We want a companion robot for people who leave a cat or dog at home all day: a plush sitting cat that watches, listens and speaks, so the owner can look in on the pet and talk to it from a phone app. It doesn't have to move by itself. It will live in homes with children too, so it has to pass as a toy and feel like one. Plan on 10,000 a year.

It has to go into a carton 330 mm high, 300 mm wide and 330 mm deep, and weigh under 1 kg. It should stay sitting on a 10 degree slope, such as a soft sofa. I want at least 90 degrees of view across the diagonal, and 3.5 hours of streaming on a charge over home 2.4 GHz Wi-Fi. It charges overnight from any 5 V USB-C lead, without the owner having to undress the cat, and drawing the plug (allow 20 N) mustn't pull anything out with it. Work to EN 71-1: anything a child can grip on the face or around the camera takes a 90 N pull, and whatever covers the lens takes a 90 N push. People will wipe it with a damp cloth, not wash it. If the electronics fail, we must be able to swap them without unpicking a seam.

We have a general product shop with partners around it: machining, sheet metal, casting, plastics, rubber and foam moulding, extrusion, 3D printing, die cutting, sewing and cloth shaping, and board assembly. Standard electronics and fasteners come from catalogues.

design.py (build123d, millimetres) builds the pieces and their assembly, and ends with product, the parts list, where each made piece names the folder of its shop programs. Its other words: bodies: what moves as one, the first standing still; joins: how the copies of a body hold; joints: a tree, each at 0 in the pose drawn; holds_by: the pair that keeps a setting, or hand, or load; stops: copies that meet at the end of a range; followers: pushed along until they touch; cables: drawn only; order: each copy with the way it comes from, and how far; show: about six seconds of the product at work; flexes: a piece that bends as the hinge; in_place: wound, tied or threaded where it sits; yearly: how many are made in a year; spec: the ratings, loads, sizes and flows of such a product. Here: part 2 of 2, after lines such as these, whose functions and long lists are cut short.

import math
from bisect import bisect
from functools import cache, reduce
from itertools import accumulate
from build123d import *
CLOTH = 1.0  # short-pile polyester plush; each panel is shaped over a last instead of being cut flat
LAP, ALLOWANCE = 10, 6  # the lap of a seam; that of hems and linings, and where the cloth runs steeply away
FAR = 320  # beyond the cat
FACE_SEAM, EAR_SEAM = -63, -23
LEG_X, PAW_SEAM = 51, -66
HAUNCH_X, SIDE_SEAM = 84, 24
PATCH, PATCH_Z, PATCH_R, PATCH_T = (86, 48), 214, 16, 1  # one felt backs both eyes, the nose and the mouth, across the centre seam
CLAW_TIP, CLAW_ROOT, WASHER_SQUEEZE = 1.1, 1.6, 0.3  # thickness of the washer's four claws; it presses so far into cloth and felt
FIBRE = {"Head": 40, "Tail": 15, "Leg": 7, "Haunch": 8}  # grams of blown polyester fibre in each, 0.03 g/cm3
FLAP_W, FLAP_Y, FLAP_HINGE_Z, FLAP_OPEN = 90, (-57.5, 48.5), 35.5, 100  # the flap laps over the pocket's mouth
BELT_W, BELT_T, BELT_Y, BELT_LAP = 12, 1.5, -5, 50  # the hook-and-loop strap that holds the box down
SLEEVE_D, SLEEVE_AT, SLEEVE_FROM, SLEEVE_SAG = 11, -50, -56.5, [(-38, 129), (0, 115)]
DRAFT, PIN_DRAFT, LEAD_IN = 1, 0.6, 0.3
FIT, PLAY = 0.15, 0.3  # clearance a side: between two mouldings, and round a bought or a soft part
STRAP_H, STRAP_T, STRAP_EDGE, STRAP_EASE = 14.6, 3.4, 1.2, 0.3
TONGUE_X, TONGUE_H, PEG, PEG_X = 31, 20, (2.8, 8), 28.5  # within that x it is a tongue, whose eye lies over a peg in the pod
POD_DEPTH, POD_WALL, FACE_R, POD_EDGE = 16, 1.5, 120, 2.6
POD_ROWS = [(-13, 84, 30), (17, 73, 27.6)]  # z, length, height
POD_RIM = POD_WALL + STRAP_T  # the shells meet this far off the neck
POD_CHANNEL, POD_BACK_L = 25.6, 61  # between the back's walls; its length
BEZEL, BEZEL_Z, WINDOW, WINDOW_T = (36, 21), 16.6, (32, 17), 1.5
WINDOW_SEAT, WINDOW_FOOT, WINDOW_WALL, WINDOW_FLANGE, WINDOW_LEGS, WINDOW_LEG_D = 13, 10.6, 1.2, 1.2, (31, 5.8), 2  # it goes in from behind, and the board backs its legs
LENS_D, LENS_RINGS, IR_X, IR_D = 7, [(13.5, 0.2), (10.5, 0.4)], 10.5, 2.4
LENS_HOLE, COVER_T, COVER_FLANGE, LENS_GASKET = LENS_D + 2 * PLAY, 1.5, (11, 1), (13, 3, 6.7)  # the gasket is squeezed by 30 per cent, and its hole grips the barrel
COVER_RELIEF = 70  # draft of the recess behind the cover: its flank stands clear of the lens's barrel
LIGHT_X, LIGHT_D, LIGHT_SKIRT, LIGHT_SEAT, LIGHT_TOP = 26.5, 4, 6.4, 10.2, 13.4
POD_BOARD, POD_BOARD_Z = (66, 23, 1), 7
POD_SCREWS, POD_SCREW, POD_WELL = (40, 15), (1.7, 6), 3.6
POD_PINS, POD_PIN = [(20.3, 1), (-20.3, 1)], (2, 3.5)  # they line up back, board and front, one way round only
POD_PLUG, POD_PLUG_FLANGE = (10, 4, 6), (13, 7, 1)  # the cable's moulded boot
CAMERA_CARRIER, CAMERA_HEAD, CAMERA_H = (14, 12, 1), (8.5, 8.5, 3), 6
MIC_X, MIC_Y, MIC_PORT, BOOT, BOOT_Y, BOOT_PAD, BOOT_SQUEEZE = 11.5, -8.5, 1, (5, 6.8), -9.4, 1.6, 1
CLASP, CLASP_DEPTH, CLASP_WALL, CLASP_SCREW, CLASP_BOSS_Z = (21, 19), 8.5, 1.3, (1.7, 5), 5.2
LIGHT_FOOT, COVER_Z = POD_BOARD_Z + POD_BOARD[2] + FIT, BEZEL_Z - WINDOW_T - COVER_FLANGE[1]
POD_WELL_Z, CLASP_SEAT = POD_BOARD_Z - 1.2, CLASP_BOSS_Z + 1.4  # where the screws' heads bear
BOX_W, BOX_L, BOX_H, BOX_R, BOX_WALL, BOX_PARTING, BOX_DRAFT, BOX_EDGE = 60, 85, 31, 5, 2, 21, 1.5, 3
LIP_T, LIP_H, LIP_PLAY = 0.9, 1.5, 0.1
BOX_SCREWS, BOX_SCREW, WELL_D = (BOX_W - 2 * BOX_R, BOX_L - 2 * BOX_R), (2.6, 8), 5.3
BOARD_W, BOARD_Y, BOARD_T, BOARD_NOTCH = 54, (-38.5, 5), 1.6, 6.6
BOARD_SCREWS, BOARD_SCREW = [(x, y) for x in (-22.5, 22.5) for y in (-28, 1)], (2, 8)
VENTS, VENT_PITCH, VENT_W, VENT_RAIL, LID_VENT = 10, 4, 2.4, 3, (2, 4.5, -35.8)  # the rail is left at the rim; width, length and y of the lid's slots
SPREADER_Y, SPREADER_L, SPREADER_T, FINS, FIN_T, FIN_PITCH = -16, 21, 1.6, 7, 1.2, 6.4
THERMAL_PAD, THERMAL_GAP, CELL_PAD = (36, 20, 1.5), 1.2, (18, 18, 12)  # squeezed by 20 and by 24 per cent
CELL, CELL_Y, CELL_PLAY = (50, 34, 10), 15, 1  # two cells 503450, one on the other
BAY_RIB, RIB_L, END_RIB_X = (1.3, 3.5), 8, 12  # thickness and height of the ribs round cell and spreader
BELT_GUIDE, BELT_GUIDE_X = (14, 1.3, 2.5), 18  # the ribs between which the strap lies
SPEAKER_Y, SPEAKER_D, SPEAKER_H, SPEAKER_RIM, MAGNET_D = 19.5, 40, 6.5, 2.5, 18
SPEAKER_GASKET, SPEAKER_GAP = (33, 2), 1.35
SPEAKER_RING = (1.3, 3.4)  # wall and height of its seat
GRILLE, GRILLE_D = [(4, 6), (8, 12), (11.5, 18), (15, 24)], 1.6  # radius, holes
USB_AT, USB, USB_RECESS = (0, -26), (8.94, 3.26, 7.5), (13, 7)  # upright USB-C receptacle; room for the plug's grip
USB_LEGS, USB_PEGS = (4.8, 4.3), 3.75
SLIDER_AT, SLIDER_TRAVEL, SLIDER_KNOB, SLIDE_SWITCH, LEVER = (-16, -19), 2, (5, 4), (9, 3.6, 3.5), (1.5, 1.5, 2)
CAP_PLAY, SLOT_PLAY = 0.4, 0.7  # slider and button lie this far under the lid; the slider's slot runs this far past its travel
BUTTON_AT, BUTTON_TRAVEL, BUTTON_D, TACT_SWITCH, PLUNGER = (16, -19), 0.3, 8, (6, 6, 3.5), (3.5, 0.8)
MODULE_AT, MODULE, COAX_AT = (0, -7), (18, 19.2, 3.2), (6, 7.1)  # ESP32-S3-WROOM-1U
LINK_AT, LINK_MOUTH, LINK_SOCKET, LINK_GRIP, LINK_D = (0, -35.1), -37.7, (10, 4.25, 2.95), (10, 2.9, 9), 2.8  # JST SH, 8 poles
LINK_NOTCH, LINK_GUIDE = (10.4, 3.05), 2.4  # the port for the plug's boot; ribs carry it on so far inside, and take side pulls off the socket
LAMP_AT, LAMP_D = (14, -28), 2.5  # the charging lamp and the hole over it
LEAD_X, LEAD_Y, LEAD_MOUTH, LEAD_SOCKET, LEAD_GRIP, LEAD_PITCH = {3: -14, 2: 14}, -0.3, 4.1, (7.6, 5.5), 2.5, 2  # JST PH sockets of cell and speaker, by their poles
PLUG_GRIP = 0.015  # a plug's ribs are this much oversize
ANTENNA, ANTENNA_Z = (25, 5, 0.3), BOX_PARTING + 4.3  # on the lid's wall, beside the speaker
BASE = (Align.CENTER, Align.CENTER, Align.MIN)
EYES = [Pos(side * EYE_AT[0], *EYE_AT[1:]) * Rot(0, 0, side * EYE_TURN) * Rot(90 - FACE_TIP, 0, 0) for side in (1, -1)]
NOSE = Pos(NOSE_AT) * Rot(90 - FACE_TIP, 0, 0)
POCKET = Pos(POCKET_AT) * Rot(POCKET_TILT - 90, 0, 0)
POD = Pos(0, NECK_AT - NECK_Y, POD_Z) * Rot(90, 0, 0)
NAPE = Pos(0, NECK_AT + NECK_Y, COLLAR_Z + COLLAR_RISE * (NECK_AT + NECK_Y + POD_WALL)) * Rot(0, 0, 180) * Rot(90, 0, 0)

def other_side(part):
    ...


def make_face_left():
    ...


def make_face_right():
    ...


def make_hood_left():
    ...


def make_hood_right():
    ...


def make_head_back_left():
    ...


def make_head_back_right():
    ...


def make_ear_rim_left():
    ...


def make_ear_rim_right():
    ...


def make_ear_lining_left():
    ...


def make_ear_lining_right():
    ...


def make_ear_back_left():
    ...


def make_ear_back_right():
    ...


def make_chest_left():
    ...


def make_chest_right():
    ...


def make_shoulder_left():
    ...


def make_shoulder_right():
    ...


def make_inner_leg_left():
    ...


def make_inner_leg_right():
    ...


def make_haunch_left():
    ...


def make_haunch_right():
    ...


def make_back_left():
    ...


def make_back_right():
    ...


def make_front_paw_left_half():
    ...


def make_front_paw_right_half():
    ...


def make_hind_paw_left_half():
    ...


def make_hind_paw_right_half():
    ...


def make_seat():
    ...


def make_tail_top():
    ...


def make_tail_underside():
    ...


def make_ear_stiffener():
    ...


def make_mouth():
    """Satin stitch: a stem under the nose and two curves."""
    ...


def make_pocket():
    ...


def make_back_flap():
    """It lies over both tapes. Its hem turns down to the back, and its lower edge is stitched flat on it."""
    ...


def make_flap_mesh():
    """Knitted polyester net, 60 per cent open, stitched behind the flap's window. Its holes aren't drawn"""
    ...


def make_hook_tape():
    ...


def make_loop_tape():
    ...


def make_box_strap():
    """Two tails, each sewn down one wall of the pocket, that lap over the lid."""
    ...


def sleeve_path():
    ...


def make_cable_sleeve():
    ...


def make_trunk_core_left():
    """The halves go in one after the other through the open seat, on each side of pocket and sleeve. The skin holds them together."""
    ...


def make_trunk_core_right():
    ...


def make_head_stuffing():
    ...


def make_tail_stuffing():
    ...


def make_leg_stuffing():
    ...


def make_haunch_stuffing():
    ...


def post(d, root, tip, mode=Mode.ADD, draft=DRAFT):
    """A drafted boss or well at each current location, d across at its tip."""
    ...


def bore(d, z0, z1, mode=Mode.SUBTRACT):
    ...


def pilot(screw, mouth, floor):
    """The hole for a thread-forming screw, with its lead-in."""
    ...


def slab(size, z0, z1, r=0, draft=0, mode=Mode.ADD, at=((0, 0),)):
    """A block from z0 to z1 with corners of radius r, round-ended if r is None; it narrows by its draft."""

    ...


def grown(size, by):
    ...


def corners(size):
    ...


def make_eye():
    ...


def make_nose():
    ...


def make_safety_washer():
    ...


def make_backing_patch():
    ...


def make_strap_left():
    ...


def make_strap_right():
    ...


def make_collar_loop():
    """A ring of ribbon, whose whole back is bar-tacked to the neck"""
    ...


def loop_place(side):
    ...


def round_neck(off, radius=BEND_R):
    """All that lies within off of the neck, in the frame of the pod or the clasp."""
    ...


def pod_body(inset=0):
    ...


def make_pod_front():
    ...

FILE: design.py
@cache
def make_pod_back():
    with BuildPart() as room:
        slab((FAR, POD_CHANNEL), POD_RIM + 1, POD_ROWS[0][0], draft=DRAFT)
        add(round_neck(POD_WALL), mode=Mode.SUBTRACT)
    with BuildPart() as back:
        add(pod_body())
        add(round_neck(POD_RIM), mode=Mode.INTERSECT)
        add(room.part, mode=Mode.SUBTRACT)
        slab((POD_BACK_L, FAR), -POD_BOARD_Z, POD_BOARD_Z, draft=DRAFT, mode=Mode.INTERSECT)
        with Locations(*corners(POD_SCREWS)):
            post(POD_WELL + 2.2, -4, POD_BOARD_Z)
        slab(PEG, -POD_BOARD_Z, POD_RIM, PEG[0] / 2 - 0.1, PIN_DRAFT, at=[(PEG_X, 0), (-PEG_X, 0)])
        chamfer([edge for edge in back.edges() if abs(edge.center().X) > PEG_X - PEG[0] and abs(edge.center().Z - POD_RIM) < 0.01], 2 * LEAD_IN)
        with Locations(*POD_PINS):
            post(POD_PIN[0] + 1, -4, POD_BOARD_Z, draft=PIN_DRAFT)
            post(POD_PIN[0] - 0.06, POD_BOARD_Z, POD_BOARD_Z + POD_PIN[1], draft=PIN_DRAFT)
        chamfer(back.edges().group_by(Axis.Z)[-1], 0.5)
        for x in (MIC_X, -MIC_X):
            slab(grown((BOOT[0], BOOT[1] + 0.4), 1.1), -2, BOOT_PAD + 1.5, at=[(x, BOOT_Y)], draft=DRAFT)
        add(round_neck(0), mode=Mode.SUBTRACT)
        for x in (MIC_X, -MIC_X):
            slab(grown(BOOT, 0.05), BOOT_PAD, POD_BOARD_Z, at=[(x, BOOT_Y)], mode=Mode.SUBTRACT)
            slab((MIC_PORT, 8), POD_RIM - 2, POD_BOARD_Z, at=[(x, BOOT_Y - 4)], mode=Mode.SUBTRACT)
        slab(grown(POD_PLUG, PLAY), -2, POD_RIM, 1, mode=Mode.SUBTRACT)
        with Locations(*corners(POD_SCREWS)):
            post(POD_WELL, -5, POD_WELL_Z, Mode.SUBTRACT)
            bore(POD_SCREW[0] + 0.2, 0, POD_BOARD_Z)
    return back.part


def window_hollow(by=0):
    with BuildPart() as hollow:
        slab(grown(WINDOW, by - WINDOW_WALL), WINDOW_FOOT - by, BEZEL_Z - WINDOW_T + by, None, DRAFT)
    return hollow.part


def make_window():
    """A cup of black PC that passes infrared, captive by its flange. The lens looks through its stepped opening."""
    hollow = window_hollow()
    with BuildPart() as window:
        slab(grown(WINDOW, 0.06), WINDOW_SEAT, BEZEL_Z, None, DRAFT)
        chamfer(window.edges().group_by(Axis.Z)[-1], LEAD_IN)
        slab(grown(WINDOW, WINDOW_FLANGE), WINDOW_FOOT, WINDOW_SEAT, None, DRAFT)
        add(hollow, mode=Mode.SUBTRACT)
        with Locations(*corners(WINDOW_LEGS)):
            post(WINDOW_LEG_D, WINDOW_FOOT, POD_BOARD_Z + POD_BOARD[2])
        for d, depth in LENS_RINGS:
            post(d - 0.6, BEZEL_Z, BEZEL_Z - depth, Mode.SUBTRACT, 45)
        bore(LENS_HOLE, WINDOW_FOOT, BEZEL_Z)
        with Locations((IR_X, 0), (-IR_X, 0)):
            post(IR_D - 0.8, BEZEL_Z, BEZEL_Z - 0.4, Mode.SUBTRACT, 45)
    return window.part


def make_lens_cover():
    """Clear PC. Its crown fills the window's opening, and its flange is welded on from behind."""
    top = COVER_FLANGE[1] + WINDOW_T - LENS_RINGS[-1][1]
    with BuildPart() as cover:
        bore(COVER_FLANGE[0], 0, COVER_FLANGE[1], Mode.ADD)
        bore(LENS_HOLE - FIT, COVER_FLANGE[1], top, Mode.ADD)
        chamfer(cover.edges().sort_by(Axis.Z)[-1], LEAD_IN)
        post(LENS_HOLE - 1.5, 0, top - COVER_T, Mode.SUBTRACT, COVER_RELIEF)
    return cover.part


def make_lens_gasket():
    """Black foam round the lens's barrel: it keeps out lint and the lamps' light"""
    with BuildPart() as gasket:
        bore(LENS_GASKET[0], 0, LENS_GASKET[1], Mode.ADD)
        bore(LENS_GASKET[2], 0, LENS_GASKET[1])
    return gasket.part


def make_light_guide():
    """It is bonded into the pod's front by its skirt, and stands just clear of the board, over its lamp."""
    foot = LIGHT_FOOT
    skirt = LIGHT_SEAT - foot
    with BuildPart() as guide:
        bore(LIGHT_SKIRT, 0, skirt, Mode.ADD)
        post(LIGHT_D - 0.1, skirt, LIGHT_TOP - foot, draft=0.8)
        fillet(guide.edges().sort_by(Axis.Z)[-1], 0.8)
        post(LIGHT_D, 0, 1.1, Mode.SUBTRACT, 5)
    return guide.part


def make_microphone_boot():
    """It leads the sound from the port in the pod's rim to the hole under the microphone"""
    high, port = POD_BOARD_Z - BOOT_PAD + BOOT_SQUEEZE, MIC_Y - BOOT_Y
    with BuildPart() as boot:
        slab(BOOT, 0, high, 0.5)
        slab((2, BOOT[1]), 0, high - 1.8, 0.9, mode=Mode.SUBTRACT, at=[(0, port + 1 - BOOT[1] / 2)])
        with Locations((0, port)):
            bore(1.4, 0, high)
    return boot.part


def make_pod_board():
    with BuildPart() as board:
        slab(POD_BOARD, 0, POD_BOARD[2], None)
        with Locations(*corners(POD_SCREWS)):
            bore(POD_SCREW[0] + 0.3, 0, POD_BOARD[2])
        with Locations(*POD_PINS):
            bore(POD_PIN[0] + 2 * FIT, 0, POD_BOARD[2])
        with Locations((MIC_X, MIC_Y), (-MIC_X, MIC_Y)):
            bore(0.5, 0, POD_BOARD[2])
    return board.part


@cache
def clasp_body(inset=0):
    with BuildPart() as clasp:
        slab(grown(CLASP, -inset), -2, CLASP_DEPTH - inset, 3 - inset, DRAFT)
        fillet(clasp.edges().group_by(Axis.Z)[-1], 2 - inset)
    return clasp.part


def make_clasp_plate():
    with BuildPart() as plate:
        add(clasp_body())
        add(round_neck(POD_WALL), mode=Mode.INTERSECT)
        post(2.3 * CLASP_SCREW[0], 1, CLASP_BOSS_Z)
        add(round_neck(0), mode=Mode.SUBTRACT)
        pilot(CLASP_SCREW, CLASP_BOSS_Z, 0.9)
    return plate.part


def make_clasp_cover():
    with BuildPart() as cover:
        add(clasp_body())
        add([clasp_body(CLASP_WALL), round_neck(POD_WALL)], mode=Mode.SUBTRACT)
        with BuildPart(mode=Mode.SUBTRACT):
            slab((FAR, STRAP_H + 0.6), -5, POD_RIM + 1)
            add(round_neck(POD_RIM + 0.05), mode=Mode.INTERSECT)
        post(POD_WELL + 2.2, CLASP_DEPTH - 0.5, CLASP_BOSS_Z)
        post(POD_WELL, CLASP_DEPTH, CLASP_SEAT, Mode.SUBTRACT)
        bore(CLASP_SCREW[0] + 0.2, 0, CLASP_DEPTH)
    return cover.part


# ---------------------------------------------------------------- electronics box
LID_INSIDE = BOX_H - BOX_WALL
SPREADER_W, SPREADER_H = (FINS - 1) * FIN_PITCH + FIN_T, BOX_PARTING - BOARD_T - THERMAL_GAP - BOX_WALL
VENT_X = [(k - (VENTS - 1) / 2) * VENT_PITCH for k in range(VENTS)]
SPEAKER_Z = LID_INSIDE - SPEAKER_GAP - SPEAKER_H
WELL_Z = BOX_PARTING - BOX_WALL


@cache
def box_body(way, inset=0):
    """The lid's (way 1) or the base's (way -1) outer shape; with an inset, what lies that far inside."""
    with BuildPart() as half:
        slab(grown((BOX_W, BOX_L), -inset), BOX_PARTING, BOX_H - inset if way > 0 else inset, BOX_R - inset, BOX_DRAFT)
        fillet(half.edges().group_by(Axis.Z)[-1 if way > 0 else 0], BOX_EDGE - inset)
    return half.part


def lips(play, mode):
    """The tongue on the base's rim that locates the lid, on three sides."""
    x, y = BOX_W / 2 - BOX_WALL + LIP_T / 2, BOX_L / 2 - BOX_WALL + LIP_T / 2
    slab(grown((LIP_T, BOX_L - 4 * BOX_R), play), BOX_PARTING, BOX_PARTING + LIP_H + play, mode=mode, at=[(x, 0), (-x, 0)])
    slab(grown((BOX_W - 4 * BOX_R, LIP_T), play), BOX_PARTING, BOX_PARTING + LIP_H + play, mode=mode, at=[(0, y)])


def corner_bosses(reach, root, tip):
    """A boss in each corner, joined fully to both walls."""
    with BuildPart() as bosses:
        slab((4 * reach, 4 * reach), tip, root, reach, -DRAFT / 2, at=corners(grown(BOX_SCREWS, reach)))
        add(box_body(1 if root > tip else -1, BOX_WALL / 2), mode=Mode.INTERSECT)
    return bosses.part


def end_vents():
    """Slots in both end walls of the base, open toward its floor."""
    with BuildPart() as slots:
        slab((VENT_W, 3 * BOX_WALL), -1, BOX_PARTING - VENT_RAIL, draft=PIN_DRAFT, at=[(x, end * (BOX_L - BOX_WALL) / 2) for x in VENT_X for end in (1, -1)])
    return slots.part


@cache
def make_box_base():
    bay, (rib, high), vents = grown(CELL, CELL_PLAY), BAY_RIB, end_vents()
    floor = dict(z0=BOX_WALL - 0.5, z1=BOX_WALL + high, draft=DRAFT)
    with BuildPart() as base:
        add(box_body(-1))
        add(box_body(-1, BOX_WALL), mode=Mode.SUBTRACT)
        add(corner_bosses(WELL_D / 2 + 1.4, 0, BOX_PARTING))
        lips(0, Mode.ADD)
        add(vents, mode=Mode.SUBTRACT)
        slab((BOX_WALL, rib), **floor, at=[(x, CELL_Y + y) for x, y in corners((bay[0] + BOX_WALL, CELL[1] / 2))])
        slab((RIB_L, rib), **floor, at=[(x, CELL_Y + y) for x, y in corners((2 * END_RIB_X, bay[1] + rib))])
        slab((rib, RIB_L), **floor, at=[(side * ((SPREADER_W + rib) / 2 + CELL_PLAY), SPREADER_Y) for side in (1, -1)])
        slab((RIB_L, rib), **floor, at=[(0, SPREADER_Y - (SPREADER_L + rib) / 2 - CELL_PLAY)])
        with Locations(*corners(BOX_SCREWS)):
            post(WELL_D, 0, WELL_Z, Mode.SUBTRACT, PIN_DRAFT)
            bore(BOX_SCREW[0] + 0.3, WELL_Z, BOX_PARTING)
    return base.part


def usb_well(by):
    """The recess round the USB-C receptacle, grown by that much."""
    with BuildPart() as well:
        slab(grown(USB_RECESS, by + 0.2), BOX_H - min(by, 0.5), BOX_PARTING + USB[2] - by, 2 + by, 3, at=[USB_AT])
    return well.part


def link_port():
    with BuildPart() as port:
        slab((LINK_NOTCH[0], 2 * (BOX_WALL + LINK_GUIDE + 0.5)), BOX_PARTING, BOX_PARTING + LINK_NOTCH[1], draft=DRAFT, at=[(0, -BOX_L / 2)])
    return port.part


@cache
def make_box_lid():
    port = link_port()
    with BuildPart() as lid:
        add(box_body(1))
        add(box_body(1, BOX_WALL), mode=Mode.SUBTRACT)
        add(corner_bosses(BOX_SCREW[0], BOX_H, BOX_PARTING))
        lips(LIP_PLAY, Mode.SUBTRACT)
        with Locations(*BOARD_SCREWS):
            post(2.2 * BOARD_SCREW[0], LID_INSIDE, BOX_PARTING)
            pilot(BOARD_SCREW, BOX_PARTING, LID_INSIDE - 1)
        with Locations(*corners(BOX_SCREWS)):
            pilot(BOX_SCREW, BOX_PARTING, LID_INSIDE - 0.5)
        with Locations((0, SPEAKER_Y)):
            seat = LID_INSIDE - SPEAKER_RING[1]
            bore(SPEAKER_D + 2 * (PLAY + SPEAKER_RING[0]), seat, LID_INSIDE + FIT, Mode.ADD)
            post(SPEAKER_D + 2 * PLAY, seat, LID_INSIDE, Mode.SUBTRACT, PIN_DRAFT)
            post(SPEAKER_D + 2 * PLAY, seat, seat + LEAD_IN, Mode.SUBTRACT, 45)
            bore(GRILLE_D, LID_INSIDE, BOX_H)
            for radius, count in GRILLE:
                with PolarLocations(radius, count):
                    bore(GRILLE_D, LID_INSIDE, BOX_H)
        add(usb_well(1.5))
        add(usb_well(0), mode=Mode.SUBTRACT)
        slab(grown(USB, PLAY), BOX_PARTING, BOX_H, None, mode=Mode.SUBTRACT, at=[USB_AT])
        slab((SLIDER_KNOB[0] + SLIDER_TRAVEL + 2 * SLOT_PLAY, SLIDER_KNOB[1] + 2 * PLAY), LID_INSIDE, BOX_H, 1, mode=Mode.SUBTRACT, at=[SLIDER_AT])
        with Locations(BUTTON_AT):
            bore(BUTTON_D + 0.5, LID_INSIDE, BOX_H)
        with Locations(LAMP_AT):
            bore(LAMP_D, LID_INSIDE, BOX_H)
        slab(LID_VENT, LID_INSIDE, BOX_H, 0.9, mode=Mode.SUBTRACT, at=[(x, LID_VENT[2]) for x in VENT_X])
        slab(BELT_GUIDE, BOX_H, BOX_H + BELT_GUIDE[2], 0.5, DRAFT, at=[(x, BELT_Y + y) for x, y in corners((2 * BELT_GUIDE_X, BELT_W + BELT_GUIDE[1] + 1))])
        rib, rib_y = (BAY_RIB[0], LINK_GUIDE + 0.5), BOX_WALL + (LINK_GUIDE - 0.5 - BOX_L) / 2
        slab(rib, LID_INSIDE + FIT, BOX_PARTING + LINK_NOTCH[1], draft=PIN_DRAFT, at=[(0, rib_y)])
        slab(rib, LID_INSIDE + FIT, BOX_PARTING, draft=PIN_DRAFT, at=[(side * (LINK_NOTCH[0] + rib[0] - PLAY) / 2, rib_y) for side in (1, -1)])
        add(port, mode=Mode.SUBTRACT)
    return lid.part


SLIDER_Z, SLIDER_PLATE = BOX_PARTING + SLIDE_SWITCH[2], (12, 7, 1.2)
BUTTON_Z, BUTTON_FLANGE = BOX_PARTING + TACT_SWITCH[2] + PLUNGER[1], (11, 1.2)


def make_slider():
    """It stands on the switch and forks over the lever."""
    under = LID_INSIDE - CAP_PLAY - SLIDER_Z
    with BuildPart() as slider:
        slab(SLIDER_PLATE, under - SLIDER_PLATE[2], under, 1)
        slab(grown(LEVER, 1.3), under - SLIDER_PLATE[2], 0, 0.5, DRAFT)
        slab(SLIDER_KNOB, under, BOX_H + 1 - SLIDER_Z, 1, DRAFT)
        chamfer(slider.edges().group_by(Axis.Z)[-1], 0.4)
        slab(grown(LEVER, FIT), 0, under + 1, draft=0.6, mode=Mode.SUBTRACT)
    return slider.part


def make_button():
    """It lies on the switch's plunger, captive by its flange."""
    under = LID_INSIDE - CAP_PLAY - BUTTON_Z
    with BuildPart() as button:
        bore(BUTTON_FLANGE[0], under - BUTTON_FLANGE[1], under, Mode.ADD)
        post(BUTTON_D - 0.1, under, BOX_H + 0.8 - BUTTON_Z)
        fillet(button.edges().sort_by(Axis.Z)[-1], 0.6)
        post(BUTTON_D - 2.6, under - BUTTON_FLANGE[1], BOX_H - 0.7 - BUTTON_Z, Mode.SUBTRACT)
        post(2.4, BOX_H - 0.7 - BUTTON_Z, 0)
    return button.part


def make_main_board():
    with BuildPart() as board:
        slab((BOARD_W, BOARD_Y[1] - BOARD_Y[0]), 0, BOARD_T, at=[(0, sum(BOARD_Y) / 2)])
        slab((2 * BOARD_NOTCH, 2 * BOARD_NOTCH), 0, BOARD_T, 3, mode=Mode.SUBTRACT, at=[(side * BOARD_W / 2, BOARD_Y[0]) for side in (1, -1)])
        with Locations(*BOARD_SCREWS):
            bore(BOARD_SCREW[0] + 0.2, 0, BOARD_T)
        with Locations(*[(USB_AT[0] + x, USB_AT[1] + y) for x, y in corners(USB_LEGS)]):
            bore(0.7, 0, BOARD_T)
        with Locations((USB_AT[0] - USB_PEGS, USB_AT[1])):
            bore(0.65, 0, BOARD_T)
        slab((1, 0.6), 0, BOARD_T, None, mode=Mode.SUBTRACT, at=[(USB_AT[0] + USB_PEGS, USB_AT[1])])
    return board.part


def spreader_section():
    """A comb, as (x, z): its back lies on the thermal pad, and its fins stand on the box's floor."""
    root, left = SPREADER_H - SPREADER_T, -SPREADER_W / 2
    fins = [point for k in range(FINS) for x in [left + k * FIN_PITCH] for point in ((x, root), (x, 0), (x + FIN_T, 0), (x + FIN_T, root))]
    return [*fins[1:-1], (-left, SPREADER_H), (left, SPREADER_H)]


def make_heat_spreader():
    with BuildPart() as comb:
        with BuildSketch(Plane.XZ):
            Polygon(*spreader_section(), align=None)
        extrude(amount=SPREADER_L / 2, both=True)
    return comb.part


def make_thermal_pad():
    with BuildPart() as pad:
        slab(THERMAL_PAD, 0, THERMAL_PAD[2], 2)
    return pad.part


def make_cell_pad():
    with BuildPart() as pad:
        slab(CELL_PAD, 0, CELL_PAD[2], 2)
    return pad.part


def make_speaker_gasket():
    with BuildPart() as gasket:
        bore(SPEAKER_D, 0, SPEAKER_GASKET[1], Mode.ADD)
        bore(SPEAKER_GASKET[0], 0, SPEAKER_GASKET[1])
    return gasket.part


# ---------------------------------------------------------------- bought parts
def tapping_screw(d, length):
    """Pan-head screw for plastics."""
    with BuildPart() as screw:
        with BuildSketch(Plane.XZ):
            Polygon((0, -length), (0.1 * d, -length), (d / 2, 0.8 * d - length), (d / 2, 0), (0.95 * d, 0), (0.95 * d, 0.48 * d), (0.63 * d, 0.83 * d), (0, 0.83 * d), align=None)
        revolve(axis=Axis.Z)
        with Locations((0, 0, 0.83 * d)), PolarLocations(0, 2, 0, 180):
            Box(d, 0.2 * d, 0.8 * d, mode=Mode.SUBTRACT)
    return screw.part


def make_camera():
    with BuildPart() as camera:
        slab(CAMERA_CARRIER, 0, CAMERA_CARRIER[2])
        slab(CAMERA_HEAD, CAMERA_CARRIER[2], CAMERA_CARRIER[2] + CAMERA_HEAD[2], 0.5)
        bore(LENS_D, 0, CAMERA_H, Mode.ADD)
        post(LENS_D - 3, CAMERA_H, CAMERA_H - 0.6, Mode.SUBTRACT, 55)
        with Locations((0, 0, CAMERA_H - 3.1)):
            Sphere(3)
    return camera.part


def make_cell():
    with BuildPart() as cell:
        Box(*CELL, align=BASE)
        fillet(cell.edges().filter_by(Axis.X), 2)
    return cell.part


def make_speaker():
    rim = SPEAKER_H - SPEAKER_RIM
    with BuildPart() as speaker:
        with BuildSketch(Plane.XZ):
            Polygon((0, 0), (MAGNET_D / 2, 0), (MAGNET_D / 2, 2.4), (SPEAKER_D / 2 - 3, rim), (SPEAKER_D / 2, rim), (SPEAKER_D / 2, SPEAKER_H),
                    (SPEAKER_D / 2 - 3, SPEAKER_H), (6, rim), (3, rim + 1), (0, rim + 1.3), align=None)
        revolve(axis=Axis.Z)
    return speaker.part


def make_radio_module():
    with BuildPart() as module:
        slab(MODULE, 0, 0.8)
        slab(grown(MODULE, -1), 0.8, MODULE[2])
        slab((5.2, 5.2), 0.8, MODULE[2], mode=Mode.SUBTRACT, at=[COAX_AT])
        with Locations(COAX_AT):
            bore(2, 0.8, MODULE[2], Mode.ADD)
    return module.part


def make_antenna():
    with BuildPart() as antenna:
        slab(ANTENNA, 0, ANTENNA[2], 1)
    return antenna.part


def make_usb_socket():
    with BuildPart() as socket:
        slab(USB, 0, USB[2], None)
        slab(grown(USB, -0.33), USB[2] - 6.2, USB[2], None, mode=Mode.SUBTRACT)
        slab((6.69, 0.7), 0, USB[2] - 1.7)
    return socket.part


def make_slide_switch():
    with BuildPart() as switch:
        slab(SLIDE_SWITCH, 0, SLIDE_SWITCH[2])
        slab((LEVER[0] + SLIDER_TRAVEL, LEVER[1] + 0.1), SLIDE_SWITCH[2] - 2, SLIDE_SWITCH[2], mode=Mode.SUBTRACT)
    return switch.part


def make_switch_lever():
    with BuildPart() as lever:
        slab(LEVER, SLIDE_SWITCH[2] - 2, SLIDE_SWITCH[2] + LEVER[2])
    return lever.part


def make_tact_switch():
    with BuildPart() as switch:
        slab(TACT_SWITCH, 0, TACT_SWITCH[2])
        bore(PLUNGER[0] + 0.1, TACT_SWITCH[2] - 1.5 - BUTTON_TRAVEL, TACT_SWITCH[2])
    return switch.part


def make_switch_plunger():
    with BuildPart() as plunger:
        bore(PLUNGER[0], TACT_SWITCH[2] - 1.5, TACT_SWITCH[2] + PLUNGER[1], Mode.ADD)
    return plunger.part


def socket(wide, deep, high):
    """A keyed wire-to-board socket that opens toward +z; its mouth lies at z = 0."""
    with BuildPart() as shell:
        slab((wide, high), 0, -deep)
        plug_nose(wide, deep, high, 0, Mode.SUBTRACT)
    return shell.part


def plug_nose(wide, deep, high, play, mode=Mode.ADD):
    slab(grown((wide - 1.2, high - 1.2), -play), 0, 1.2 - deep, mode=mode)
    slab((1.5 - 2 * play, 0.8), 0, 1.2 - deep, mode=mode, at=[(wide / 5, high / 2 - 0.7 - play)])


def plug(wide, deep, high, grip, flange=None):
    with BuildPart() as body_:
        plug_nose(wide, deep, high, -PLUG_GRIP)
        slab(grip, 0, grip[2], 0.8)
        if flange:
            slab(flange, 0, flange[2], 0.8)
    return body_.part


def lead_size(poles):
    return (LEAD_PITCH * poles + 3.9, *LEAD_SOCKET)


def lead_plug(poles):
    return plug(*lead_size(poles), (LEAD_PITCH * poles + 2, 4.5, LEAD_GRIP))


# ---------------------------------------------------------------- where things lie
FLIP = Rot(180, 0, 0)
ON_BOARD = POCKET * Pos(Z=BOX_PARTING)
POD_LINK = POD * Pos(Z=POD_BOARD_Z - LINK_SOCKET[1]) * FLIP
BOX_LINK = ON_BOARD * Pos(LINK_AT[0], LINK_MOUTH, LINK_SOCKET[2] / 2) * Rot(90, 0, 0)
LEAD_Z = BOX_PARTING - BOARD_T - LEAD_SOCKET[1] / 2
LEADS = {poles: POCKET * Pos(x, LEAD_MOUTH, LEAD_Z) * Rot(-90, 0, 0) for poles, x in LEAD_X.items()}
SWITCHED_ON = ON_BOARD * Pos(SLIDER_AT[0] + SLIDER_TRAVEL / 2, SLIDER_AT[1])
ANTENNA_X = BOX_W / 2 - BOX_WALL - (ANTENNA_Z - BOX_PARTING) * math.tan(math.radians(BOX_DRAFT))
BEHIND_CLOTH = [seat * Pos(Z=-CLOTH - PATCH_T) for seat in (*EYES, NOSE)]

if __name__ == "__main__":
    front_paw = make_front_paw_left_half(), make_front_paw_right_half()
    hind_paw = make_hind_paw_left_half(), make_hind_paw_right_half()
    eye, washer, stiffener, loop = make_eye(), make_safety_washer(), make_ear_stiffener(), make_collar_loop()
    guide, boot, pod_screw = make_light_guide(), make_microphone_boot(), tapping_screw(*POD_SCREW)
    box_screw, board_screw = tapping_screw(*BOX_SCREW), tapping_screw(*BOARD_SCREW)
    assembly = Compound(children=[
        Location() * make_face_left(),  # Face left-1
        Location() * make_face_right(),  # Face right-1
        Location() * make_hood_left(),  # Hood left-1
        Location() * make_hood_right(),  # Hood right-1
        Location() * make_head_back_left(),  # Head back left-1
        Location() * make_head_back_right(),  # Head back right-1
        Location() * make_ear_rim_left(),  # Ear rim left-1
        Location() * make_ear_rim_right(),  # Ear rim right-1
        Location() * make_ear_lining_left(),  # Ear lining left-1
        Location() * make_ear_lining_right(),  # Ear lining right-1
        Location() * make_ear_back_left(),  # Ear back left-1
        Location() * make_ear_back_right(),  # Ear back right-1
        Location() * make_chest_left(),  # Chest left-1
        Location() * make_chest_right(),  # Chest right-1
        Location() * make_shoulder_left(),  # Shoulder left-1
        Location() * make_shoulder_right(),  # Shoulder right-1
        Location() * make_inner_leg_left(),  # Inner leg left-1

        Location() * make_inner_leg_right(),  # Inner leg right-1
        Location() * make_haunch_left(),  # Haunch left-1
        Location() * make_haunch_right(),  # Haunch right-1
        Location() * make_back_left(),  # Back left-1
        Location() * make_back_right(),  # Back right-1
        Location() * make_head_stuffing(),  # Head stuffing-1
        Location() * make_tail_stuffing(),  # Tail stuffing-1
        Location() * make_leg_stuffing(),  # Leg stuffing left-1
        Location() * other_side(make_leg_stuffing()),  # Leg stuffing right-1
        Location() * make_haunch_stuffing(),  # Haunch stuffing left-1
        Location() * other_side(make_haunch_stuffing()),  # Haunch stuffing right-1
        Location() * make_trunk_core_left(),  # Trunk core left-1
        Location() * make_trunk_core_right(),  # Trunk core right-1
        *[Pos(X=x) * front_paw[0] for x in (0, -2 * LEG_X)],  # Front paw left half
        *[Pos(X=x) * front_paw[1] for x in (0, -2 * LEG_X)],  # Front paw right half
        *[Pos(X=x) * hind_paw[0] for x in (0, -2 * HAUNCH_X)],  # Hind paw left half
        *[Pos(X=x) * hind_paw[1] for x in (0, -2 * HAUNCH_X)],  # Hind paw right half
        Location() * make_seat(),  # Seat-1
        POCKET * make_back_flap(),  # Back flap-1
        POCKET * make_flap_mesh(),  # Flap mesh-1
        Location() * make_tail_top(),  # Tail top-1
        Location() * make_tail_underside(),  # Tail underside-1
        *[Pos(Y=EAR_SEAM) * Rot(0, 0, turn) * Rot(90, 0, 0) * stiffener for turn in (0, 180)],  # Ear stiffener
        Location() * make_mouth(),  # Mouth-1
        *[place * eye for place in EYES],  # Eye
        NOSE * make_nose(),  # Nose-1
        Location() * make_backing_patch(),  # Backing patch-1
        *[place * Pos(Z=WASHER_SQUEEZE) * washer for place in BEHIND_CLOTH],  # Safety washer
        Location() * make_cable_sleeve(),  # Cable sleeve-1
        POCKET * make_pocket(),  # Pocket-1
        POCKET * make_hook_tape(),  # Hook tape left-1
        POCKET * other_side(make_hook_tape()),  # Hook tape right-1
        POCKET * make_loop_tape(),  # Loop tape left-1
        POCKET * other_side(make_loop_tape()),  # Loop tape right-1
        POCKET * make_box_strap(),  # Box strap-1
        Location() * make_strap_left(),  # Strap left-1
        Location() * make_strap_right(),  # Strap right-1
        *[loop_place(side) * loop for side in (1, -1)],  # Collar loop
        NAPE * make_clasp_plate(),  # Clasp plate-1
        NAPE * make_clasp_cover(),  # Clasp cover-1
        NAPE * Pos(Z=CLASP_SEAT) * tapping_screw(*CLASP_SCREW),  # Clasp screw-1
        POD * make_pod_front(),  # Pod front-1
        POD * make_pod_back(),  # Pod back-1
        POD * make_window(),  # Window-1
        POD * Pos(Z=COVER_Z) * make_lens_cover(),  # Lens cover-1
        POD * Pos(Z=COVER_Z - LENS_GASKET[1]) * make_lens_gasket(),  # Lens gasket-1
        *[POD * Pos(x, 0, LIGHT_FOOT) * guide for x in (LIGHT_X, -LIGHT_X)],  # Light guide
        POD * Pos(Z=POD_BOARD_Z) * make_pod_board(),  # Pod board-1
        POD * Pos(Z=POD_BOARD_Z + POD_BOARD[2]) * make_camera(),  # Camera-1
        *[POD * Pos(x, BOOT_Y, BOOT_PAD - BOOT_SQUEEZE / 2) * boot for x in (MIC_X, -MIC_X)],  # Microphone boot
        POD_LINK * socket(*LINK_SOCKET),  # Pod socket-1
        POD_LINK * plug(*LINK_SOCKET, POD_PLUG, POD_PLUG_FLANGE),  # Pod plug-1
        *[POD * Pos(x, y, POD_WELL_Z) * FLIP * pod_screw for x, y in corners(POD_SCREWS)],  # Pod screw
        POCKET * make_box_base(),  # Box base-1
        POCKET * make_box_lid(),  # Box lid-1
        *[POCKET * Pos(x, y, WELL_Z) * FLIP * box_screw for x, y in corners(BOX_SCREWS)],  # Box screw
        ON_BOARD * Pos(Z=-BOARD_T) * make_main_board(),  # Main board-1
        POCKET * Pos(0, SPREADER_Y, BOX_WALL + SPREADER_H) * make_thermal_pad(),  # Thermal pad-1
        POCKET * Pos(0, SPREADER_Y, BOX_WALL) * make_heat_spreader(),  # Heat spreader-1
        *[ON_BOARD * Pos(x, y, -BOARD_T) * FLIP * board_screw for x, y in BOARD_SCREWS],  # Board screw
        ON_BOARD * Pos(MODULE_AT) * make_radio_module(),  # Radio module-1
        ON_BOARD * Pos(USB_AT) * make_usb_socket(),  # USB socket-1
        ON_BOARD * Pos(SLIDER_AT) * make_slide_switch(),  # Slide switch-1
        SWITCHED_ON * make_switch_lever(),  # Switch lever-1
        SWITCHED_ON * Pos(Z=SLIDER_Z - BOX_PARTING) * make_slider(),  # Slider-1
        ON_BOARD * Pos(BUTTON_AT) * make_tact_switch(),  # Tact switch-1
        ON_BOARD * Pos(BUTTON_AT) * make_switch_plunger(),  # Switch plunger-1
        POCKET * Pos(*BUTTON_AT, BUTTON_Z) * make_button(),  # Button-1
        BOX_LINK * socket(*LINK_SOCKET),  # Box socket-1
        BOX_LINK * plug(*LINK_SOCKET, LINK_GRIP),  # Box plug-1
        LEADS[3] * socket(*lead_size(3)),  # Cell socket-1
        LEADS[3] * lead_plug(3),  # Cell plug-1
        LEADS[2] * socket(*lead_size(2)),  # Speaker socket-1
        LEADS[2] * lead_plug(2),  # Speaker plug-1
        POCKET * Pos(0, CELL_Y, BOX_WALL) * make_cell(),  # Cell-1
        POCKET * Pos(0, SPEAKER_Y, SPEAKER_Z - CELL_PAD[2]) * make_cell_pad(),  # Cell pad-1
        POCKET * Pos(0, SPEAKER_Y, SPEAKER_Z) * make_speaker(),  # Speaker-1
        POCKET * Pos(0, SPEAKER_Y, LID_INSIDE - SPEAKER_GASKET[1]) * make_speaker_gasket(),  # Speaker gasket-1
        POCKET * Pos(ANTENNA_X, SPEAKER_Y, ANTENNA_Z) * Rot(0, 0, -90) * Rot(90 + BOX_DRAFT, 0, 0) * make_antenna(),  # Antenna-1
    ])


# ---------------------------------------------------------------- product
GREY, PALE, WHITE = "#b8b3b2 fabric", "#d2cfcf fabric", "#efecea fabric"
GLOSS = "#f4f3f5 plastic"
SIDES = {"left": 1, "right": -1}
PAIRED = {"Face": WHITE, "Hood": GREY, "Head back": GREY, "Ear rim": GREY, "Ear lining": WHITE, "Ear back": GREY,
          "Chest": WHITE, "Shoulder": GREY, "Inner leg": GREY, "Haunch": GREY, "Back": GREY}
# The thermal pad is a ceramic-filled gel of 30 Shore 00
MADE = {
    **{f"{name} {side}": ("fabric", finish) for name, finish in PAIRED.items() for side in SIDES},
    **{f"{paw} paw {side} half": ("fabric", WHITE) for paw in ("Front", "Hind") for side in SIDES},
    "Seat": ("fabric", GREY), "Back flap": ("fabric", GREY), "Tail top": ("fabric", PALE), "Tail underside": ("fabric", GREY),
    **{f"Trunk core {side}": ("foam", "#f0ece0 foam") for side in SIDES}, "Ear stiffener": ("felt", "white felt"), "Backing patch": ("felt", "white felt"),
    "Pocket": ("fabric", WHITE), "Cable sleeve": ("fabric", WHITE), "Flap mesh": ("fabric", GREY), "Collar loop": ("fabric", WHITE),
    "Eye": ("ABS", "#050505 plastic"), "Nose": ("ABS", "#97838a plastic"), "Safety washer": ("PA6", "white plastic"),
    "Strap left": ("TPU", GLOSS), "Strap right": ("TPU", GLOSS), "Clasp plate": ("acetal (POM)", GLOSS), "Clasp cover": ("acetal (POM)", GLOSS),
    "Pod front": ("PC-ABS", GLOSS), "Pod back": ("PC-ABS", GLOSS), "Window": ("PC", "#060608 plastic"), "Lens cover": ("PC", "clear"), "Light guide": ("PC", "#6fdcff plastic"),
    "Lens gasket": ("foam", "black foam"), "Microphone boot": ("silicone", "black rubber"), "Pod board": ("FR4", "black"),
    "Box base": ("ABS V0", "white plastic"), "Box lid": ("ABS V0", "white plastic"), "Slider": ("ABS", "grey plastic"), "Button": ("ABS", "grey plastic"),
    "Main board": ("FR4", "green"), "Heat spreader": ("aluminium 6063-T6", "aluminium"), "Thermal pad": ("silicone", "#7f9cc0 rubber"),
    "Cell pad": ("foam", "black foam"), "Speaker gasket": ("foam", "black foam"),
}
BOUGHT = {
    "Mouth": ("polyester embroidery thread 120D/2", "black fabric", "fabric", 0.1),
    **{f"{part} stuffing{side}": (f"polyester hollow fibre fill 7 D x 32, {grams} g{side}", "#f6f5f0 fabric", "fabric", grams)
       for part, grams in FIBRE.items() for side in (("",) if part in ("Head", "Tail") else (" left", " right"))},
    **{f"{kind} tape {side}": (f"sew-on nylon {kind.lower()} tape 10 mm, {side} length", GREY, "fabric", 0.3) for kind in ("Hook", "Loop") for side in SIDES},
    "Box strap": ("sew-on hook-and-loop strap 12 mm, two tails of 85", "black fabric", "fabric", 1.2),
    "Camera": ("USB camera module 2 MP, fixed focus 100 degrees, 3.3 V 0.4 W", "#14161c plastic", "PC", 1.2),
    "Radio module": ("Wi-Fi and Bluetooth module ESP32-S3-WROOM-1U-N8R2, 3.3 V 0.8 W", "steel", "FR4", 2.5),
    "Antenna": ("self-adhesive flexible antenna 2.4 GHz 25 x 5 with U.FL lead", "black plastic", "PET", 0.2),
    "Cell": ("lithium polymer pack of two matched cells 503450 in parallel, 3.7 V 2000 mAh, with protection circuit and thermistor", "aluminium", "aluminium", 36),
    "Speaker": ("speaker 40 mm, 4 ohm 3 W", "black plastic", "steel", 14),
    "USB socket": ("USB-C receptacle GT-USB-7051, upright, 5 V 3 A", "steel", "stainless steel 304", 0.7),
    "Slide switch": ("slide switch JS202011JCQN, 6 V 0.3 A, with detent", "steel", "PA6", 0.4),
    "Switch lever": ("slide switch JS202011JCQN, 6 V 0.3 A, with detent", "black plastic", "PA6", 0.05),
    "Tact switch": ("tactile switch PTS645, 12 V 50 mA, 1.6 N", "steel", "PA6", 0.25),
    "Switch plunger": ("tactile switch PTS645, 12 V 50 mA, 1.6 N", "black plastic", "PA6", 0.05),
    "Pod socket": ("socket JST BM08B-SRSS-TB, 1 A", "#e8e0c8 plastic", "PA6", 0.2),
    "Box socket": ("socket JST SM08B-SRSS-TB, 1 A", "#e8e0c8 plastic", "PA6", 0.2),
    "Pod plug": ("plug JST SHR-08V with flanged strain relief, 1 A", "white plastic", "PA6", 1.5),
    "Box plug": ("plug JST SHR-08V with soft moulded boot, 1 A", "white plastic", "PA6", 1.5),
    "Cell socket": ("socket JST S3B-PH-SM4-TB, 2 A", "#e8e0c8 plastic", "PA6", 0.4),
    "Speaker socket": ("socket JST S2B-PH-SM4-TB, 2 A", "#e8e0c8 plastic", "PA6", 0.3),
    "Cell plug": ("plug JST PHR-3, 2 A", "white plastic", "PA6", 0.2),
    "Speaker plug": ("plug JST PHR-2, 2 A", "white plastic", "PA6", 0.2),
}
SCREWS = {"Pod screw": POD_SCREW, "Clasp screw": CLASP_SCREW, "Box screw": BOX_SCREW, "Board screw": BOARD_SCREW}


def at(frame, *point):
    return [round(v, 2) for v in (frame * Pos(*point)).position]


def way(frame, *direction):
    return [round(v, 4) for v in (frame * Pos(*direction)).position - frame.position]


def put(names, direction=None, travel=None):
    step = {"put": [names] if isinstance(names, str) else names}
    return {**step, "from": list(direction), "travel": travel} if direction else step


def copies(name, count):
    return [f"{name}-{k + 1}" for k in range(count)]


def both(name, travel=110):
    """The left and the right piece, each from its own side."""
    return [put(f"{name} {side}-1", (x, 0, 0), travel) for side, x in SIDES.items()]


def seams(side, number):
    other = "right" if side == "left" else "left"
    sided = lambda name: f"{name} {side}-1"
    pairs = [("Face", "Hood"), ("Hood", "Head back"), ("Hood", "Ear rim"), ("Hood", "Ear lining"), ("Hood", "Ear back"), ("Ear rim", "Ear lining"), ("Ear rim", "Ear back"),
             ("Hood", "Chest"), ("Hood", "Shoulder"), ("Head back", "Back"), ("Chest", "Shoulder"), ("Chest", "Inner leg"), ("Shoulder", "Inner leg"),
             ("Shoulder", "Back"), ("Inner leg", "Back"), ("Back", "Haunch")]
    paws = [(f"{paw} paw {half} half-{number}", sided(name)) for paw, half, name in (("Front", side, "Shoulder"), ("Front", other, "Inner leg"), ("Hind", side, "Haunch"), ("Hind", other, "Back"))]
    halves = [(f"{paw} paw left half-{number}", f"{paw} paw right half-{number}") for paw in ("Front", "Hind")]
    others = [("Seat-1", sided("Back")), ("Seat-1", sided("Inner leg")), ("Pocket-1", sided("Back")), ("Back flap-1", sided("Back")), (sided("Hook tape"), sided("Back")),
              (sided("Loop tape"), "Back flap-1"), ("Backing patch-1", sided("Face")), ("Tail top-1", sided("Back")),
              ("Tail underside-1", sided("Back")), ("Cable sleeve-1", sided("Chest")), ("Mouth-1", sided("Face")), (f"Ear stiffener-{number}", sided("Ear back")),
              (f"Collar loop-{number}", sided("Back"))]
    return [(sided(a), sided(b)) for a, b in pairs] + paws + halves + others


def in_box(*points):
    """Points (x, y, z, direction) of a cable, in the frame of the electronics box."""
    return [["cat", at(POCKET, *p[:3]), way(POCKET, *p[3])] for p in points]


def wire(d, finish, *points):
    return {"d": d, "finish": finish, "through": in_box(*points)}


OUT, IN = way(POCKET, 0, 0, 1), way(POCKET, 0, 0, -1)
ALONG, ACROSS = way(POCKET, 0, 1, 0), way(POCKET, 1, 0, 0)
FRONT, REAR, DOWN = (0, -1, 0), (0, 1, 0), (0, 0, -1)
LEAD_END, LEAD_TURN = LEAD_MOUTH + LEAD_GRIP, CELL_Y + CELL[1] / 2 + 5  # the cell's lead turns back at that y
LINK_END, LINK_Z, LINK_BEND = LINK_MOUTH - LINK_GRIP[2], BOX_PARTING + LINK_SOCKET[2] / 2, 8.5
SLACK_X, SLACK_Y = 20, (BOX_L / -2 - LINK_D, LINK_END - LINK_BEND)  # the cable's spare length lies in a figure of eight at the head of the pocket

product = {
    "name": "Plush cat companion robot with camera collar",
    "yearly": 10000,
    "pieces": {
        **{name: {"folder": name.lower().replace(" ", "_"), "material": material, "finish": finish} for name, (material, finish) in MADE.items()},
        **{name: {"bought": what, "finish": finish, "material": material, "grams": grams} for name, (what, finish, material, grams) in BOUGHT.items()},
        **{name: {"bought": "TAPPING {}x{}".format(*size)} for name, size in SCREWS.items()},
    },
    "bodies": {"cat": [], "flap": ["Back flap-1", "Flap mesh-1", "Loop tape left-1", "Loop tape right-1"], "slider": ["Slider-1", "Switch lever-1"], "button": ["Button-1"], "plunger": ["Switch plunger-1"]},
    # The flap is sewn to the two backs along its lower edge only, and the plugs hold by the friction of ribs and contacts
    "joins": [
        *[[a, b, "sew"] for number, side in enumerate(SIDES, 1) for a, b in seams(side, number)],
        *[[f"{name} left-1", f"{name} right-1", "sew"] for name in ("Face", "Hood", "Head back", "Chest", "Inner leg", "Back")],
        ["Tail top-1", "Tail underside-1", "sew"], ["Cable sleeve-1", "Pocket-1", "sew"], ["Flap mesh-1", "Back flap-1", "sew"],
        ["Box strap-1", "Pocket-1", "sew"], ["Box strap-1", "Box lid-1", "tie"],
        *[[washer_, post_, "snap"] for washer_, post_ in zip(copies("Safety washer", 3), ("Eye-1", "Eye-2", "Nose-1"))],
        ["Lens cover-1", "Window-1", "weld"], ["Lens gasket-1", "Lens cover-1", "glue"], *[[name, "Pod front-1", "glue"] for name in ("Window-1", *copies("Light guide", 2))],
        ["Antenna-1", "Box lid-1", "glue"], *[["Thermal pad-1", name, "glue"] for name in ("Heat spreader-1", "Main board-1")],
        *[["Speaker gasket-1", name, "glue"] for name in ("Box lid-1", "Speaker-1")], *[["Cell pad-1", name, "glue"] for name in ("Speaker-1", "Cell-1")],
        *[[f"{name}-1", "Pod board-1", "solder"] for name in ("Camera", "Pod socket")],
        *[[f"{name}-1", "Main board-1", "solder"] for name in ("Radio module", "USB socket", "Slide switch", "Tact switch", "Box socket", "Cell socket", "Speaker socket")],
        *[[f"{name} plug-1", f"{name} socket-1", "press"] for name in ("Pod", "Box", "Cell", "Speaker")],
    ],
    # Nothing is driven: the cat watches, listens and speaks. A hand works its flap, switch and button.
    "joints": [
        {"name": "flap", "type": "hinge", "on": "cat", "moves": "flap", "at": at(POCKET, 0, FLAP_Y[1] + ALLOWANCE, FLAP_HINGE_Z), "axis": [-1, 0, 0], "range": [0, FLAP_OPEN],
         "flexes": "Back flap-1", "holds_by": ["Hook tape left-1", "Loop tape left-1"]},
        {"name": "power", "type": "slide", "on": "cat", "moves": "slider", "at": at(POCKET, *SLIDER_AT, BOX_H), "axis": ACROSS, "range": [-SLIDER_TRAVEL, 0],
         "holds_by": ["Slide switch-1", "Switch lever-1"]},
        {"name": "pairing", "type": "slide", "on": "cat", "moves": "button", "at": at(POCKET, *BUTTON_AT, BOX_H), "axis": IN, "range": [-CAP_PLAY, BUTTON_TRAVEL],
         "holds_by": ["Button-1", "Switch plunger-1"]},  # it lies on the plunger, with play under the lid
        {"name": "contact", "type": "slide", "on": "cat", "moves": "plunger", "at": at(POCKET, *BUTTON_AT, BUTTON_Z), "axis": IN, "range": [0, BUTTON_TRAVEL]},
    ],
    "followers": [{"joint": "contact", "between": ["Switch plunger-1", "Button-1"], "toward": -1}],  # the switch's own dome pushes it back
    "stops": [
        *[{"joint": "power", "at": end, "between": ["Switch lever-1", "Slide switch-1"]} for end in (-SLIDER_TRAVEL, 0)],
        {"joint": "pairing", "at": -CAP_PLAY, "between": ["Button-1", "Box lid-1"]},
        {"joint": "contact", "at": BUTTON_TRAVEL, "between": ["Switch plunger-1", "Tact switch-1"]},
    ],
    # Rails: VBUS 5 V 1.5 A from the USB-C socket through a resettable fuse. A switch-mode charger makes VSYS of it, and charges the pack at 0.56 A, in about four hours.
    #        VBAT 3.7 V from the protected pack, by the three-core lead (plus, thermistor, minus) and a resettable fuse of 2 A.
    #        VSW 3.2 to 4.3 V, 1.4 A at its peaks, behind the power switch's transistor: amplifier (1.7 W) and step-down regulator.
    #        +3V3 0.8 A: radio module. VCAM 3.3 V 0.22 A, by a transistor that ramps it up in 4 ms: camera, its blue light, microphones and night lamps.
    # The lamp in the lid is lit while the pack charges, and blinks when it is too hot or cold. The module reads the pack's voltage and the charger's state:
    # it flashes the lamp under 3.6 V and sleeps at 3.45 V. Two guards stop the regulator without it, under 3.2 V and at 85 C on the board.
    # The eight-core shielded cable carries VCAM, ground, USB for the camera, clock and data of the microphones, the network light and the night lamps' signal.
    # It plugs into the shut box from outside, and has 110 mm to spare beyond the pocket's mouth. Pod plug and box plug are its two moulded ends
    # The camera compresses its own pictures: the module's full-speed USB carries 640 x 480 as film, and 2 MP as stills.
    # The speaker hangs on the class D amplifier by the two-core lead, the antenna on the module by its coaxial lead. There is no motor and no stop button.
    "cables": [
        {"d": LINK_D, "finish": "white rubber", "through": [
            ["cat", at(POD_LINK, 0, 0, POD_PLUG[2]), list(REAR)],
            *[["cat", [round(v, 2) for v in sleeve_path() @ share], [round(v, 4) for v in sleeve_path() % share]] for share in (0.2, 0.4, 0.6, 0.8, 1)],
            *in_box((LINK_BEND, SLACK_Y[0], LINK_Z - 2 * LINK_BEND + 2, (1, 0, 0)), (SLACK_X, SLACK_Y[0], LINK_Z - 2 * LINK_BEND, (1, 0, 0)),
                    (SLACK_X + LINK_BEND, SLEEVE_AT + 1, LINK_Z - LINK_BEND, (0, -0.3, 1)), (SLACK_X, SLACK_Y[1] + 1, LINK_Z, (-1, 0, 0)),
                    (-SLACK_X, SLACK_Y[1] + 1, LINK_Z - 2 * LINK_BEND, (-1, 0, 0)), (-SLACK_X - LINK_BEND, SLACK_Y[1] + 1, LINK_Z - LINK_BEND, (0, 0, 1)),
                    (-SLACK_X, SLACK_Y[1], LINK_Z, (1, 0, 0)), (-LINK_BEND, SLACK_Y[1], LINK_Z, (1, 0, 0)), (0, LINK_END, LINK_Z, REAR))]},
        *[wire(1.2, finish, (x, CELL_Y + CELL[1] / 2, BOX_WALL + CELL[2] / 2, REAR), (x, LEAD_TURN, BOX_WALL + CELL[2], (0, 0, 1)), (x, CELL_Y + CELL[1] / 2, LEAD_Z, FRONT), (x, LEAD_END, LEAD_Z, FRONT))
          for k, finish in zip((-1, 0, 1), ("red rubber", "yellow rubber", "black rubber")) for x in [LEAD_X[3] + k * LEAD_PITCH]],
        *[wire(1.2, finish, (LEAD_X[2] + k * LEAD_PITCH / 2, LEAD_END, LEAD_Z, REAR), (13 + k * LEAD_PITCH / 2, SPEAKER_Y - k, SPEAKER_Z + 3.2 + 0.2 * k, (0, 0, 1)))
          for k, finish in ((-1, "red rubber"), (1, "black rubber"))],
        wire(1.1, "grey rubber", (MODULE_AT[0] + COAX_AT[0] + 1, MODULE_AT[1] + COAX_AT[1], BOX_PARTING + 2.6, (1, 0, 0)), (17, 6, BOX_PARTING + 1.5, (0.5, 1, -0.2)),
             (20, 22, BOX_PARTING - 3, (0.1, 1, 0)), (23.5, 30, BOX_PARTING - 1, (1, 0, 0.6)), (ANTENNA_X - 1, SPEAKER_Y, ANTENNA_Z, (0.1, -1, 0.2))),
    ],
    # The empty skin is machine-sewn. Loose fibre is then blown in through the tail's root and the open seat, and the core's halves are squeezed in after it; each fill is listed as one piece
    # The straps are threaded through their loops, and the collar's cable is drawn down its sleeve and then plugged into the shut box
    # The antenna's lead is pressed on the module before the board goes into the lid, and the antenna is stuck down afterwards
    # Flap and box strap are sewn on with the rest of the skin, and only pressed shut at the end
    "order": [
        {"group": "face", "steps": [
            put("Face left-1"), put("Face right-1", (-1, 0, 0), 20), put("Backing patch-1", REAR, 30), {"put": ["Mouth-1"], "in_place": "threaded"},
            *[step for k, (name, seat) in enumerate(zip(("Eye-1", "Eye-2", "Nose-1"), (*EYES, NOSE)), 1) for step in (
                put(name, way(seat, 0, 0, 1), 20), put(f"Safety washer-{k}", way(seat, 0, 0, -1), 15))]]},
        *[{"group": f"ear {side}", "steps": [put(f"Ear back {side}-1"), put(f"Ear stiffener-{number}", FRONT, 20), put(f"Ear rim {side}-1", FRONT, 30), put(f"Ear lining {side}-1", FRONT, 30)]}
          for number, side in enumerate(SIDES, 1)],
        {"group": "tail", "steps": [put("Tail underside-1"), put("Tail top-1", (0, 0, 1), 60), put("Tail stuffing-1", FRONT, 100)]},
        put("Back right-1"), put("Back left-1", (1, 0, 0), 60),
        put("Pocket-1", IN, 70), put("Cable sleeve-1", FRONT, 30), put(["Hook tape left-1", "Hook tape right-1"], OUT, 15),
        *both("Haunch"),
        *[put(f"Hind paw {side} half-{number}", FRONT, 40) for number in (1, 2) for side in SIDES],
        *both("Chest"), *both("Inner leg"), *both("Shoulder"),
        *[put(f"Front paw {side} half-{number}", FRONT, 40) for number in (1, 2) for side in SIDES],
        put("@tail", REAR, 40),
        *both("Head back"), *both("Hood"),
        *[put(f"@ear {side}", (0.6 * x, 0, 0.8), 30) for side, x in SIDES.items()],
        put("@face", FRONT, 50),
        *[put(f"Collar loop-{number}", way(loop_place(x), 0, 0, 1), 15) for number, x in enumerate(SIDES.values(), 1)],
        put("Head stuffing-1", DOWN, 300), *[put(f"{limb} stuffing {side}-1", DOWN, 120) for limb in ("Leg", "Haunch") for side in SIDES],
        *[put(f"Trunk core {side}-1", DOWN, 190) for side in SIDES], put("Seat-1", DOWN, 40),
        {"group": "pod board", "steps": [put("Pod board-1"), put("Camera-1", FRONT, 15), put("Pod socket-1", REAR, 15), put("Pod plug-1", REAR, 15)]},
        {"group": "window", "steps": [put("Window-1"), put("Lens cover-1", REAR, 15), put("Lens gasket-1", REAR, 15)]},
        {"group": "pod front", "steps": [put("Pod front-1"), put("@window", REAR, 25), put(copies("Light guide", 2), REAR, 25)]},
        {"group": "collar", "steps": [
            put("Pod back-1"), put(copies("Microphone boot", 2), FRONT, 15), put(["Strap left-1", "Strap right-1"], FRONT, 15),
            put("@pod board", FRONT, 25), put("@pod front", FRONT, 25), put(copies("Pod screw", 4), REAR, 20)]},
        put("@collar", FRONT, 130),
        put("Clasp plate-1", (0, 0, 1), 20), put("Clasp cover-1", REAR, 15), put("Clasp screw-1", REAR, 15),
        {"group": "main board", "steps": [
            put("Main board-1"), put(["Radio module-1", "USB socket-1", "Box socket-1"], OUT, 15), put(["Slide switch-1", "Switch lever-1"], OUT, 15),
            put(["Tact switch-1", "Switch plunger-1"], OUT, 15), put(["Cell socket-1", "Speaker socket-1"], IN, 15)]},
        {"group": "box", "steps": [
            put("Box lid-1"), put(["Slider-1", "Button-1", "Speaker gasket-1"], IN, 15), put("Speaker-1", IN, 15), put("@main board", IN, 15),
            put(copies("Board screw", 4), IN, 15), put("Antenna-1", IN, 15), put(["Cell plug-1", "Speaker plug-1"], ALONG, 10),
            put(["Thermal pad-1", "Cell pad-1"], IN, 15), put(["Heat spreader-1", "Cell-1"], IN, 20), put("Box base-1", IN, 30), put(copies("Box screw", 4), IN, 35),
            put("Box plug-1", way(POCKET, 0, -1, 0), 12)]},
        put("@box", OUT, 60), {"put": ["Box strap-1"], "in_place": "tied"},
        {"group": "flap", "steps": [put("Back flap-1"), put(["Flap mesh-1", "Loop tape left-1", "Loop tape right-1"], IN, 20)]},
        put("@flap", OUT, 30),
    ],
    "show": [
        {"move": {"flap": FLAP_OPEN}, "seconds": 1},
        {"move": {"power": -SLIDER_TRAVEL}, "seconds": 0.4},
        {"move": {"power": 0}, "seconds": 0.6},
        {"light": True, "seconds": 0.6},
        {"move": {"pairing": BUTTON_TRAVEL}, "seconds": 0.4},
        {"move": {"pairing": 0}, "seconds": 0.4},
        {"move": {"flap": 0}, "seconds": 1.2},
        {"light": True, "seconds": 1.6},
    ],
    "spec": {
        "grams": 710,
        "size": [None, None, 300], "volts": 5, "watts": 1.8, "run_hours": 3.5,
        "loads": [
            *[{"on": name, "newtons": 90, "way": way(seat, 0, 0, 1)} for name, seat in zip(("Eye-1", "Eye-2", "Nose-1", "Pod front-1"), (*EYES, NOSE, POD))],  # a child's pull
            *[{"on": name, "newtons": 90, "way": list(REAR)} for name in ("Window-1", "Lens cover-1")],  # a child's push
            {"on": "USB socket-1", "newtons": 20, "way": OUT},  # drawing the charging plug
        ],
    },
}
